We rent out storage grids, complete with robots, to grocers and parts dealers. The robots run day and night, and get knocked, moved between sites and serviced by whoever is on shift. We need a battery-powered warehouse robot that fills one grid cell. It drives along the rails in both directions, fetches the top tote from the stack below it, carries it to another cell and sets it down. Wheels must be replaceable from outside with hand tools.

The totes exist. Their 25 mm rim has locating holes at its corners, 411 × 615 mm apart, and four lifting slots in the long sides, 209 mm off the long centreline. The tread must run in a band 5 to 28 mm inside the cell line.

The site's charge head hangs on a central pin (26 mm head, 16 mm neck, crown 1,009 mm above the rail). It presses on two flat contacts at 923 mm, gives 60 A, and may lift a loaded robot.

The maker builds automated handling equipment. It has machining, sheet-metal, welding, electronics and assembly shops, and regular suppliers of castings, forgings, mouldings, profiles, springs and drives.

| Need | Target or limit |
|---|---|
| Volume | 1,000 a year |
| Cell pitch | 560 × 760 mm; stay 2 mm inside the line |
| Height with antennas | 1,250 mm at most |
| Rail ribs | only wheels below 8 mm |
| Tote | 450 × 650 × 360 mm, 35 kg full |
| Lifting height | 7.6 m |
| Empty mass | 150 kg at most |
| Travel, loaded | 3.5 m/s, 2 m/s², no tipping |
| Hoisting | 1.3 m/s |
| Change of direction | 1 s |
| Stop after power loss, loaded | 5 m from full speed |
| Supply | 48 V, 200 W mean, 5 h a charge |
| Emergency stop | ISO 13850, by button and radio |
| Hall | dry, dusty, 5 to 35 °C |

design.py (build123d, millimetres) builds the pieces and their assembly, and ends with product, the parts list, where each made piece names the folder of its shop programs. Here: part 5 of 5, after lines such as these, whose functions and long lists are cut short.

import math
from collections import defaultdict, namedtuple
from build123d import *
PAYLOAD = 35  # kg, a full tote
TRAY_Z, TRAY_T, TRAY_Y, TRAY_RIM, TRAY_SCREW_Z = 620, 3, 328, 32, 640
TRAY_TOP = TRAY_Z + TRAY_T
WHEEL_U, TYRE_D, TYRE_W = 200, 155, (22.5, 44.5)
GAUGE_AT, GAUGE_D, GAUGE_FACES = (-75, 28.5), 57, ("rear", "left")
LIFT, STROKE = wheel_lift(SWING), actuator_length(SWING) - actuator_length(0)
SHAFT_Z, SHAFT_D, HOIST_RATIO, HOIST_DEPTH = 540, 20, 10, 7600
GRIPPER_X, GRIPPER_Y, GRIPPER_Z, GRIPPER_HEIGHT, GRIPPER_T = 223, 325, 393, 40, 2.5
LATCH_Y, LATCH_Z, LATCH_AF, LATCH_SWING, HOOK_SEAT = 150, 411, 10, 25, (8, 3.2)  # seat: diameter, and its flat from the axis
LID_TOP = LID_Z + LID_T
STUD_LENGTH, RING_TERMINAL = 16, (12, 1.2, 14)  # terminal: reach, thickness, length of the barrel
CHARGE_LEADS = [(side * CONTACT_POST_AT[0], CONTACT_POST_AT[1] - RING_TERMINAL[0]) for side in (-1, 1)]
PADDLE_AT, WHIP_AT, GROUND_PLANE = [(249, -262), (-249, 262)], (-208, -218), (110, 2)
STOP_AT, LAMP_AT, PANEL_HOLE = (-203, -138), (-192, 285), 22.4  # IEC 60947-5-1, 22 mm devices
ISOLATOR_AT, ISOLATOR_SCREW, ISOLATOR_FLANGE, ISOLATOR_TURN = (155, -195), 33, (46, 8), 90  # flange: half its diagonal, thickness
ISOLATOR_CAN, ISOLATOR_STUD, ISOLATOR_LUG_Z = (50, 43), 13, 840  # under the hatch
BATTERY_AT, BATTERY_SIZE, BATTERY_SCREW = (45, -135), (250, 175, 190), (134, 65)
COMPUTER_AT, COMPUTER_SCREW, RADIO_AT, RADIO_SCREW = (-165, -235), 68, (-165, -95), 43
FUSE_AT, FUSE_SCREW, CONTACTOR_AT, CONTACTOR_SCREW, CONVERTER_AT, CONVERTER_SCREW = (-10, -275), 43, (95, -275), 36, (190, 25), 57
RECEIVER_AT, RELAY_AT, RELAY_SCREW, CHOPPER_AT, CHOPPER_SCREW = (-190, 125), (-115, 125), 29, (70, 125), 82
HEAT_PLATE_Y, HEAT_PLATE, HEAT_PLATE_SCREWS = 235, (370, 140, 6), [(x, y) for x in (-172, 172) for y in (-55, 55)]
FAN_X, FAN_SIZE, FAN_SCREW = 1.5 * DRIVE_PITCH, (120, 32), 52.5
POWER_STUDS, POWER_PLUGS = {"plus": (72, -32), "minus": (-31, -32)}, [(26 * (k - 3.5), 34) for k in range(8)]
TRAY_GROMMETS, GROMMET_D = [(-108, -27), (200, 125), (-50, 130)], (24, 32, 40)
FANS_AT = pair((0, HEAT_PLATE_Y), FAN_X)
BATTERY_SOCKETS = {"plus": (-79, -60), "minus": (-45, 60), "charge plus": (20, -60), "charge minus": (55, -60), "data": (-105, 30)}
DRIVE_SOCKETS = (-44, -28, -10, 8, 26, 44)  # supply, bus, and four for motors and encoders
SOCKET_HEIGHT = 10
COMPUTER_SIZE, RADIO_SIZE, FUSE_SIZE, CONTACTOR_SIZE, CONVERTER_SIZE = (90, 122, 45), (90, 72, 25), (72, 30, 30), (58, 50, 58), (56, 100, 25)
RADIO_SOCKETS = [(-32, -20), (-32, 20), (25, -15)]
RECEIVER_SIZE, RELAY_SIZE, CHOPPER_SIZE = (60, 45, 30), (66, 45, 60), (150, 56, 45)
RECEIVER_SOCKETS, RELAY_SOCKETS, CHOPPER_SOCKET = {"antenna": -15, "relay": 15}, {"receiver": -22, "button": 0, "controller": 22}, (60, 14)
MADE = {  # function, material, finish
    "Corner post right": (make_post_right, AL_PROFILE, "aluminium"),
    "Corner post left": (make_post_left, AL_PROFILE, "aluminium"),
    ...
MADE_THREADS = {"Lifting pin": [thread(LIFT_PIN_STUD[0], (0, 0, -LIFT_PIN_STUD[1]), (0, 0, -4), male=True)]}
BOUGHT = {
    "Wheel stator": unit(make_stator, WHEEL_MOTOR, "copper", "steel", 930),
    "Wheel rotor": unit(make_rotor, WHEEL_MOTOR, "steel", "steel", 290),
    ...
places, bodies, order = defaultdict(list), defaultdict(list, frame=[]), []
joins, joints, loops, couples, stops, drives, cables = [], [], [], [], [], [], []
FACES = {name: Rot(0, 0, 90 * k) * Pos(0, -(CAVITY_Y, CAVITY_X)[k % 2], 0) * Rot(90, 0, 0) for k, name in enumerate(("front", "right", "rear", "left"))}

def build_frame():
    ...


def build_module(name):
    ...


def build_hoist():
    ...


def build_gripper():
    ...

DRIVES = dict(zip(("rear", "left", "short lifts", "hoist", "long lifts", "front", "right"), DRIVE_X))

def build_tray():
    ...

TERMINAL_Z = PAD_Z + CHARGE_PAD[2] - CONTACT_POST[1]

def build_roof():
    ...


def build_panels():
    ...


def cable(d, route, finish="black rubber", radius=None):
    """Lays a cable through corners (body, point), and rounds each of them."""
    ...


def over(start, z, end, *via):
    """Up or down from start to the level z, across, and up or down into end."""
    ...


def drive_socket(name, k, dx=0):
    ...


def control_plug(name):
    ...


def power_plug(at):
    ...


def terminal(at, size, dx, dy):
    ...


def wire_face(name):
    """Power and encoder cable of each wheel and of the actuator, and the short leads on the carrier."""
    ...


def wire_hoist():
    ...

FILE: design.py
def wire_supply():
    def battery(name):
        x, y = BATTERY_SOCKETS[name]
        return BATTERY_AT[0] + x, BATTERY_AT[1] + y + math.copysign(10, y), z

    z, red = TRAY_TOP + BATTERY_SIZE[2] + SOCKET_HEIGHT / 2, "red rubber"
    fuse_in, fuse_out = (terminal(FUSE_AT, FUSE_SIZE, dx, 0) for dx in (-24, 24))
    minus = power_plug(POWER_STUDS["minus"])
    # The main switch's leads hang in loops before the battery, for the hatch.
    (x, y), lug, plus = ISOLATOR_AT, ISOLATOR_LUG_Z, battery("plus")
    first, second = x - ISOLATOR_STUD, x + ISOLATOR_STUD
    cable(8, [plus, (plus[0], -250, z), (20, -250, 760), (first, -250, 760), (first, -250, lug), (first, y - 10, lug)], red)
    cable(8, [(second, y - 10, lug), (second, -312, lug), (second, -312, 690), (100, -312, 690), (100, -312, 780), (*fuse_in[:2], 780), fuse_in], red)
    cable(8, over(fuse_out, 724, terminal(CONTACTOR_AT, CONTACTOR_SIZE, -15, 0)), red)
    cable(8, over(terminal(CONTACTOR_AT, CONTACTOR_SIZE, 15, 0), 724, power_plug(POWER_STUDS["plus"]), (200, CONTACTOR_AT[1]), (200, -25)), red)
    cable(8, [battery("minus"), (*minus[:2], z), minus])
    # Each charge lead lies in a loop, so that the hatch can be lifted over the pin and laid aside before they are unplugged.
    slack = {"charge plus": (-280, [(-60, -280)]), "charge minus": (-305, [(15, -305)])}
    for (name, (turn, loop)), lead, finish in zip(slack.items(), CHARGE_LEADS, (red, "black rubber")):
        cable(8, [battery(name), (battery(name)[0], turn, z), *[(*p, 850) for p in [*loop, lead]], (*lead, TERMINAL_Z - RING_TERMINAL[2])], finish)
    cable(3, over(terminal(FUSE_AT, FUSE_SIZE, 0, 0), 740, terminal(CONVERTER_AT, CONVERTER_SIZE, 5, -38), (210, FUSE_AT[1]), (210, -13)), red)
    cable(3, over((minus[0] + 5, *minus[1:]), 700, terminal(CONVERTER_AT, CONVERTER_SIZE, -5, -38), (100, -18)))
    cable(5, over(terminal(CONVERTER_AT, CONVERTER_SIZE, 0, 38), 690, control_plug("supply"), (140, 40)))
    for name, plug in zip(DRIVES, POWER_PLUGS):
        cable(10 if "lifts" in name else 12, over(power_plug(plug), 768, drive_socket(name, 0)), "orange rubber")
    cable(10, over(power_plug(POWER_PLUGS[-1]), 716, terminal(CHOPPER_AT, CHOPPER_SIZE, *CHOPPER_SOCKET)), "orange rubber")


def wire_controls():
    def relay(name):
        return terminal(RELAY_AT, RELAY_SIZE, RELAY_SOCKETS[name], 0)

    def receiver(name):
        return terminal(RECEIVER_AT, RECEIVER_SIZE, RECEIVER_SOCKETS[name], 0)

    grey, yellow, names = "grey rubber", "yellow rubber", list(DRIVES)
    cable(5, over(control_plug("bus"), 744, drive_socket(names[0], 1, -4), (-165, HEAT_PLATE_Y + DRIVE_SOCKETS[1])), grey)
    for first, second in zip(names, names[1:]):
        cable(5, over(drive_socket(first, 1, 4), 744, drive_socket(second, 1, -4)), grey)
    x, y, z = terminal(BATTERY_AT, BATTERY_SIZE, *BATTERY_SOCKETS["data"])
    cable(4, [(x - 10, y, z - 5), (x - 55, y, z - 5), (*control_plug("battery")[:2], z - 5), control_plug("battery")], grey)
    cable(5, over(terminal(COMPUTER_AT, COMPUTER_SIZE, -25, 48), 704, control_plug("computer"), (-180, -60)), grey)
    cable(5, over(terminal(COMPUTER_AT, COMPUTER_SIZE, 25, 48), 700, terminal(RADIO_AT, RADIO_SIZE, *RADIO_SOCKETS[2])), grey)
    cable(5, over((*STOP_AT, LID_TOP - 44), 730, relay("button"), (-215, -60), (-215, 20)), yellow)
    cable(5, over(receiver("relay"), 714, relay("receiver")), yellow)
    cable(6, over(relay("controller"), 718, control_plug("safety")), yellow)
    cable(4, over((*LAMP_AT, LID_TOP - 22), 822, control_plug("lamp")))
    cable(3, over(terminal(CONTACTOR_AT, CONTACTOR_SIZE, 0, 18), 712, control_plug("contactor"), (-110, -245), (-116, 20)))
    (x, y), edge, z = TRAY_GROMMETS[2], HEAT_PLATE_Y - FAN_SIZE[0] / 2, TRAY_Z - FAN_SIZE[1] / 2
    for side, (fan, _) in zip((-1, 1), FANS_AT):
        plug = control_plug("fan")
        cable(3, [(fan - 30, edge, z), (fan - 30, y + 4 * side, z), *over((x, y + 4 * side, z), 672 + 4 * side, (plug[0] + 2 * side, *plug[1:]))])
    cable(3, over((*WHIP_AT, LID_TOP + GROUND_PLANE[1] - 14), 832, receiver("antenna"), (-225, -170), (-225, 90)))
    clear_of_battery = [(222, PADDLE_AT[0][1]), (222, -320), (-185, -320)]
    for foot, socket, via in zip(PADDLE_AT, RADIO_SOCKETS, (clear_of_battery, [])):
        cable(3, over((*foot, LID_TOP - 16), 841, terminal(RADIO_AT, RADIO_SIZE, *socket), *via))


def copies(piece):
    shape = (MADE.get(piece) or BOUGHT[piece])[0]()
    return [place * shape for place in places[piece]]


if __name__ == "__main__":
    build_frame()
    wheels = {name: build_module(name) for name in FACES}
    build_hoist()
    build_gripper()
    build_tray()
    build_roof()
    build_panels()
    for face_name in FACES:
        wire_face(face_name)
    wire_hoist()
    wire_supply()
    wire_controls()

    assembly = Compound(children=[
        *copies("Corner post right"),  # Corner post right
        *copies("Corner post left"),  # Corner post left
        *copies("Short frame"),  # Short frame
        *copies("Long frame"),  # Long frame
        *copies("Deck"),  # Deck
        *copies("Short sill"),  # Short sill
        *copies("Long sill"),  # Long sill
        *copies("Spool guard"),  # Spool guard
        *copies("Cavity guide"),  # Cavity guide
        *copies("Carrier shoe"),  # Carrier shoe
        *copies("Top rail"),  # Top rail
        *copies("Cross beam"),  # Cross beam
        *copies("Tray"),  # Tray
        *copies("Short panel"),  # Short panel
        *copies("Long panel"),  # Long panel
        *copies("Lid"),  # Lid
        *copies("Hatch"),  # Hatch
        *copies("Charge pad"),  # Charge pad
        *copies("Charge contact"),  # Charge contact
        *copies("Contact post"),  # Contact post
        *copies("Lifting pin"),  # Lifting pin
        *copies("Lid loop"),  # Lid loop
        *copies("Ground plane"),  # Ground plane
        *copies("Wheel carrier"),  # Wheel carrier
        *copies("Wheel"),  # Wheel
        *copies("Tyre"),  # Tyre
        *copies("Wheel cap"),  # Wheel cap
        *copies("Axle"),  # Axle
        *copies("Axle collar"),  # Axle collar
        *copies("Lead tunnel"),  # Lead tunnel
        *copies("Bearing spacer"),  # Bearing spacer
        *copies("End washer"),  # End washer
        *copies("Guide rod"),  # Guide rod
        *copies("Stop sleeve"),  # Stop sleeve
        *copies("Guide block"),  # Guide block
        *copies("Lift beam"),  # Lift beam
        *copies("Crank plate"),  # Crank plate
        *copies("Inner crank"),  # Inner crank
        *copies("Pivot pin"),  # Pivot pin
        *copies("Roller track"),  # Roller track
        *copies("Terminal cover"),  # Terminal cover
        *copies("Cable mast"),  # Cable mast
        *copies("Cable clamp"),  # Cable clamp
        *copies("Cable clip"),  # Cable clip
        *copies("Hoist shaft"),  # Hoist shaft
        *copies("Bearing housing"),  # Bearing housing
        *copies("Spool"),  # Spool
        *copies("Motor bracket"),  # Motor bracket
        *copies("Spool shroud"),  # Spool shroud
        *copies("Belt strut"),  # Belt strut
        *copies("Dock pin"),  # Dock pin
        *copies("Gripper frame"),  # Gripper frame
        *copies("Tape stirrup"),  # Tape stirrup
        *copies("Corner block"),  # Corner block
        *copies("Guide pin"),  # Guide pin
        *copies("Latch shaft"),  # Latch shaft
        *copies("Latch hook"),  # Latch hook
        *copies("Heat plate"),  # Heat plate
        *copies("Controller board"),  # Controller board
        *copies("Power board"),  # Power board
        *copies("Tape keeper"),  # Tape keeper
        *copies("Fan duct"),  # Fan duct
        *copies("Wheel stator"),  # Wheel stator
        *copies("Wheel rotor"),  # Wheel rotor
        *copies("Brake magnet"),  # Brake magnet
        *copies("Brake armature"),  # Brake armature
        *copies("Encoder head"),  # Encoder head
        *copies("Encoder ring"),  # Encoder ring
        *copies("Wheel bearing inner"),  # Wheel bearing inner
        *copies("Wheel bearing outer"),  # Wheel bearing outer
        *copies("Circlip"),  # Circlip
        *copies("Cap plug"),  # Cap plug
        *copies("Motor socket"),  # Motor socket
        *copies("Motor plug"),  # Motor plug
        *copies("Grid sensor"),  # Grid sensor
        *copies("Measuring arm"),  # Measuring arm
        *copies("Measuring wheel"),  # Measuring wheel
        *copies("Rod bush"),  # Rod bush
        *copies("Pivot bush"),  # Pivot bush
        *copies("Roller inner"),  # Roller inner
        *copies("Roller outer"),  # Roller outer
        *copies("Pin spacer"),  # Pin spacer
        *copies("Crank pillar"),  # Crank pillar
        *copies("Frame dowel"),  # Frame dowel
        *copies("Beam dowel"),  # Beam dowel
        *copies("Block dowel"),  # Block dowel
        *copies("Edge trim"),  # Edge trim
        *copies("E-clip"),  # E-clip
        *copies("Shoulder screw"),  # Shoulder screw
        *copies("Shim ring"),  # Shim ring
        *copies("Lift actuator"),  # Lift actuator
        *copies("Actuator plug"),  # Actuator plug
        *copies("Actuator rod"),  # Actuator rod
        *copies("Hoist motor"),  # Hoist motor
        *copies("Hoist motor rotor"),  # Hoist motor rotor
        *copies("Gearbox"),  # Gearbox
        *copies("Gearbox input"),  # Gearbox input
        *copies("Gearbox output"),  # Gearbox output
        *copies("Drive pulley"),  # Drive pulley
        *copies("Shaft pulley"),  # Shaft pulley
        *copies("Short belt"),  # Short belt
        *copies("Long belt"),  # Long belt
        *copies("Hoist bearing inner"),  # Hoist bearing inner
        *copies("Hoist bearing outer"),  # Hoist bearing outer
        *copies("Spool key"),  # Spool key
        *copies("Pulley key"),  # Pulley key
        *copies("Set screw"),  # Set screw
        *copies("Hoist tape"),  # Hoist tape
        *copies("Buffer"),  # Buffer
        *copies("Load cell"),  # Load cell
        *copies("Large washer M4"),  # Large washer M4
        *copies("Cable reel"),  # Cable reel
        *copies("Top switch"),  # Top switch
        *copies("Tote sensor"),  # Tote sensor
        *copies("Sensor nut"),  # Sensor nut
        *copies("Pillow block"),  # Pillow block
        *copies("Latch motor"),  # Latch motor
        *copies("Latch motor output"),  # Latch motor output
        *copies("Latch driver"),  # Latch driver
        *copies("Battery"),  # Battery
        *copies("Wheel drive"),  # Wheel drive
        *copies("Lift drive"),  # Lift drive
        *copies("Hoist drive"),  # Hoist drive
        *copies("Computer"),  # Computer
        *copies("Radio"),  # Radio
        *copies("Stop receiver"),  # Stop receiver
        *copies("Safety relay"),  # Safety relay
        *copies("Brake chopper"),  # Brake chopper
        *copies("Main fuse"),  # Main fuse
        *copies("Contactor"),  # Contactor
        *copies("Converter"),  # Converter
        *copies("Fan"),  # Fan
        *copies("Duct seal"),  # Duct seal
        *copies("Tray grommet"),  # Tray grommet
        *copies("Hatch grommet"),  # Hatch grommet
        *copies("Deck eyelet"),  # Deck eyelet
        *copies("Lead clip"),  # Lead clip
        *copies("Ring terminal"),  # Ring terminal
        *copies("Paddle antenna"),  # Paddle antenna
        *copies("Whip antenna"),  # Whip antenna
        *copies("Antenna nut"),  # Antenna nut
        *copies("Stop button"),  # Stop button
        *copies("Stop button head"),  # Stop button head
        *copies("Status lamp"),  # Status lamp
        *copies("Panel nut"),  # Panel nut
        *copies("Main switch"),  # Main switch
        *copies("Main switch knob"),  # Main switch knob
        *copies("Panel standoff"),  # Panel standoff
        *copies("Board standoff"),  # Board standoff
        *copies("Clinch nut M4"),  # Clinch nut M4
        *copies("Clinch nut M6"),  # Clinch nut M6
        *copies("Contact stud"),  # Contact stud
        *copies("Lock nut M6"),  # Lock nut M6
        *copies("Nut M6"),  # Nut M6
        *copies("Washer M6"),  # Washer M6
        *copies("Nut M16"),  # Nut M16
        *copies("Tapping screw"),  # Tapping screw
        *copies("Keeper screw"),  # Keeper screw
        *copies("Button screw M3x6"),  # Button screw M3x6
        *copies("Button screw M3x8"),  # Button screw M3x8
        *copies("Button screw M4x8"),  # Button screw M4x8
        *copies("Button screw M4x10"),  # Button screw M4x10
        *copies("Button screw M4x12"),  # Button screw M4x12
        *copies("Button screw M4x14"),  # Button screw M4x14
        *copies("Button screw M4x25"),  # Button screw M4x25
        *copies("Button screw M5x12"),  # Button screw M5x12
        *copies("Button screw M5x16"),  # Button screw M5x16
        *copies("Button screw M6x10"),  # Button screw M6x10
        *copies("Button screw M6x12"),  # Button screw M6x12
        *copies("Button screw M6x16"),  # Button screw M6x16
        *copies("Button screw M6x20"),  # Button screw M6x20
        *copies("Cap screw M4x8"),  # Cap screw M4x8
        *copies("Cap screw M4x10"),  # Cap screw M4x10
        *copies("Cap screw M4x12"),  # Cap screw M4x12
        *copies("Cap screw M4x14"),  # Cap screw M4x14
        *copies("Cap screw M4x25"),  # Cap screw M4x25
        *copies("Cap screw M4x45"),  # Cap screw M4x45
        *copies("Cap screw M5x16"),  # Cap screw M5x16
        *copies("Cap screw M5x30"),  # Cap screw M5x30
        *copies("Cap screw M6x12"),  # Cap screw M6x12
        *copies("Cap screw M6x14"),  # Cap screw M6x14
        *copies("Cap screw M6x16"),  # Cap screw M6x16
        *copies("Cap screw M6x20"),  # Cap screw M6x20
        *copies("Cap screw M6x25"),  # Cap screw M6x25
        *copies("Cap screw M6x80"),  # Cap screw M6x80
        *copies("Countersunk screw M3x8"),  # Countersunk screw M3x8
        *copies("Countersunk screw M4x16"),  # Countersunk screw M4x16
        *copies("Countersunk screw M6x16"),  # Countersunk screw M6x16
        *copies("Countersunk screw M6x20"),  # Countersunk screw M6x20
    ])

    def lifts(names, to):
        return {f"{name} lift": round(to, 2) for name in names}

    def spin(names, turn):
        return {wheel: round(turn * TYRE_D / (GAUGE_D if "measuring" in wheel else TYRE_D)) for name in names for wheel, _ in wheels[name]}

    product = {
        "name": "Grid warehouse robot",
        "yearly": 1000,
        "pieces": {**{name: {"folder": name.lower().replace(" ", "_"), "material": material, "finish": finish, "threads": MADE_THREADS.get(name, [])}
                      for name, (_, material, finish) in MADE.items()},
                   **{name: entry for name, (_, entry) in BOUGHT.items()}},
        "bodies": bodies, "joins": joins, "joints": joints, "stops": stops, "loops": loops, "couples": couples, "drives": drives, "order": order,
        # Rails
        #   48 V, 40 A (80 A for seconds): battery - main switch - main fuse 80 A - contactor - power board, on 16 mm2; minus straight to the power board.
        #   48 V charge, 60 A: the two roof contacts - the battery's charge switch and 80 A fuse, on 16 mm2. The contacts are dead off the charger.
        #   24 V, 6 A: main switch - fuse 5 A - converter - controller board, with four fuses of 2 A. 3.3 V, 0.5 A: its regulator.
        #   The main switch on the hatch cuts both rails, and takes a padlock.
        # Loads
        #   8 wheel motors, 9 A (18 A peak): four wheel drives, each on 2 x 6 mm2 and a bolt-down fuse of 40 A, 70 V; 3 x 1.5 mm2 a wheel, over the mast to its motor plug.
        #   The drives hold the sum of a set's four torques to 28 N m, driving or braking: 3.0 m/s2 empty, and the robot tips at 4.2.
        #   8 wheel brakes, 0.2 A: safe brake outputs of those drives, by two more cores in each motor's cable. Only the running set is released.
        #   Every brake output makes its 24 V from the drive's 48 V side, so all brakes close when the contactor opens.
        #   8 wheel encoders, 4 grid sensors, 2 measuring wheels: sensor supply and inputs of those drives, by each wheel's signal cable.
        #   Logic and sensor supply of the seven drives, 1.1 A: 24 V from the controller board, in the bus cable. It does not pass the contactor,
        #   so the drives stay on the CAN line and go on counting after a stop.
        #   4 lift actuators, 4 A (8 A peak), with brakes and encoders: two lift drives on 2 x 4 mm2 and 30 A fuses; a power and a signal cable each.
        #   Hoist motor, 19 A (38 A peak), with brake and encoder: hoist drive on 2 x 6 mm2 and a 40 A fuse; two cables through the tray's right grommet.
        #   Brake chopper, 27 A: on the drives' side of the contactor, on 2 x 4 mm2 and a 40 A fuse. It takes what the battery refuses, 2.9 kJ a drop.
        #   2 latch motors, 0.5 A, their encoders, the tote sensor and 4 load cells: latch driver, through the reel's slip rings, on 24 V for its logic,
        #   24 V for its motors and a CAN line of its own, with 120 ohms at each end. A tape that goes slack, snags or breaks stops the hoist.
        #   Contactor coil, 2 fans, lamp: switched outputs of the controller board. Top switch: its input.
        #   Computer: 24 V from the controller board; it feeds the radio, and the radio the two paddle antennas.
        #   Main CAN line: battery - computer - controller board - seven drives, with 120 ohms in the battery and in the last drive.
        # Stop, category 1: both channels of the stop button, and of the stop receiver on the whip antenna, go to the safety relay.
        #   At once it cuts the latch motors' supply and the run input of all seven drives: the wheels ramp down at 2 m/s2, and hoist and lifts halt
        #   where they are. No move starts. After 3 s it opens both safe-torque-off channels and the contactor's coil, and all brakes are closed.
        #   It resets only if the contactor's mirror contact is closed.
        #   Without power each wheel has 3 N m from its brake, and up to 4 N m from its drive's resistors: 28 N m a set at most.
        #   The loaded robot then stops from 4 m/s in 4.4 m, and is held with 155 N anywhere on the grid. No winding is ever shorted.
        "cables": cables,
        "tolerances": {"together": [["Crank plate", "Inner crank"]]},
        "rolls": {"along": [1, 0, 0], "wheels": wheels["front"] + wheels["rear"]},
        "tools": [{"on": "Gripper frame-1", "at": [0, 0, GRIPPER_Z], "payload_kg": PAYLOAD}],
        "carries": [{"on": [f"Latch hook-{k}" for k in range(1, 5)], "newtons": 9.81 * PAYLOAD}],
        "digs": bodies["gripper"] + bodies["front latch"] + bodies["rear latch"],
        "show": [{"move": {"roll": 560}, "seconds": 1.2},
                 {"move": {**lifts(("right", "left"), -STROKE)}, "seconds": 0.5},
                 {"move": {"hoist": 340, "front latch": LATCH_SWING, "rear latch": LATCH_SWING}, "seconds": 1.1},
                 {"move": {"front latch": 0, "rear latch": 0}, "seconds": 0.4},
                 {"move": {"hoist": 0}, "seconds": 1.1},
                 {"move": lifts(("front", "rear"), STROKE), "seconds": 0.5},
                 {"move": spin(("right", "left"), 560), "seconds": 1.2}],
        "spec": {"size": [555, 755, None], "grams": 120000,
                 "volts": 48, "watts": 200,
                 "work": [{"drive": "front lift", "by": "motor", "out": "front carrier", "travel": 25, "newtons": 750, "rated": 1000},
                          {"drive": "hoist", "by": "motor", "out": "gripper", "travel": HOIST_DEPTH, "newtons": 9.81 * PAYLOAD, "rated": 22000}],
                 "loads": [{"on": "Lifting pin-1", "newtons": 1550, "way": [0, 0, 1]}]},
    }
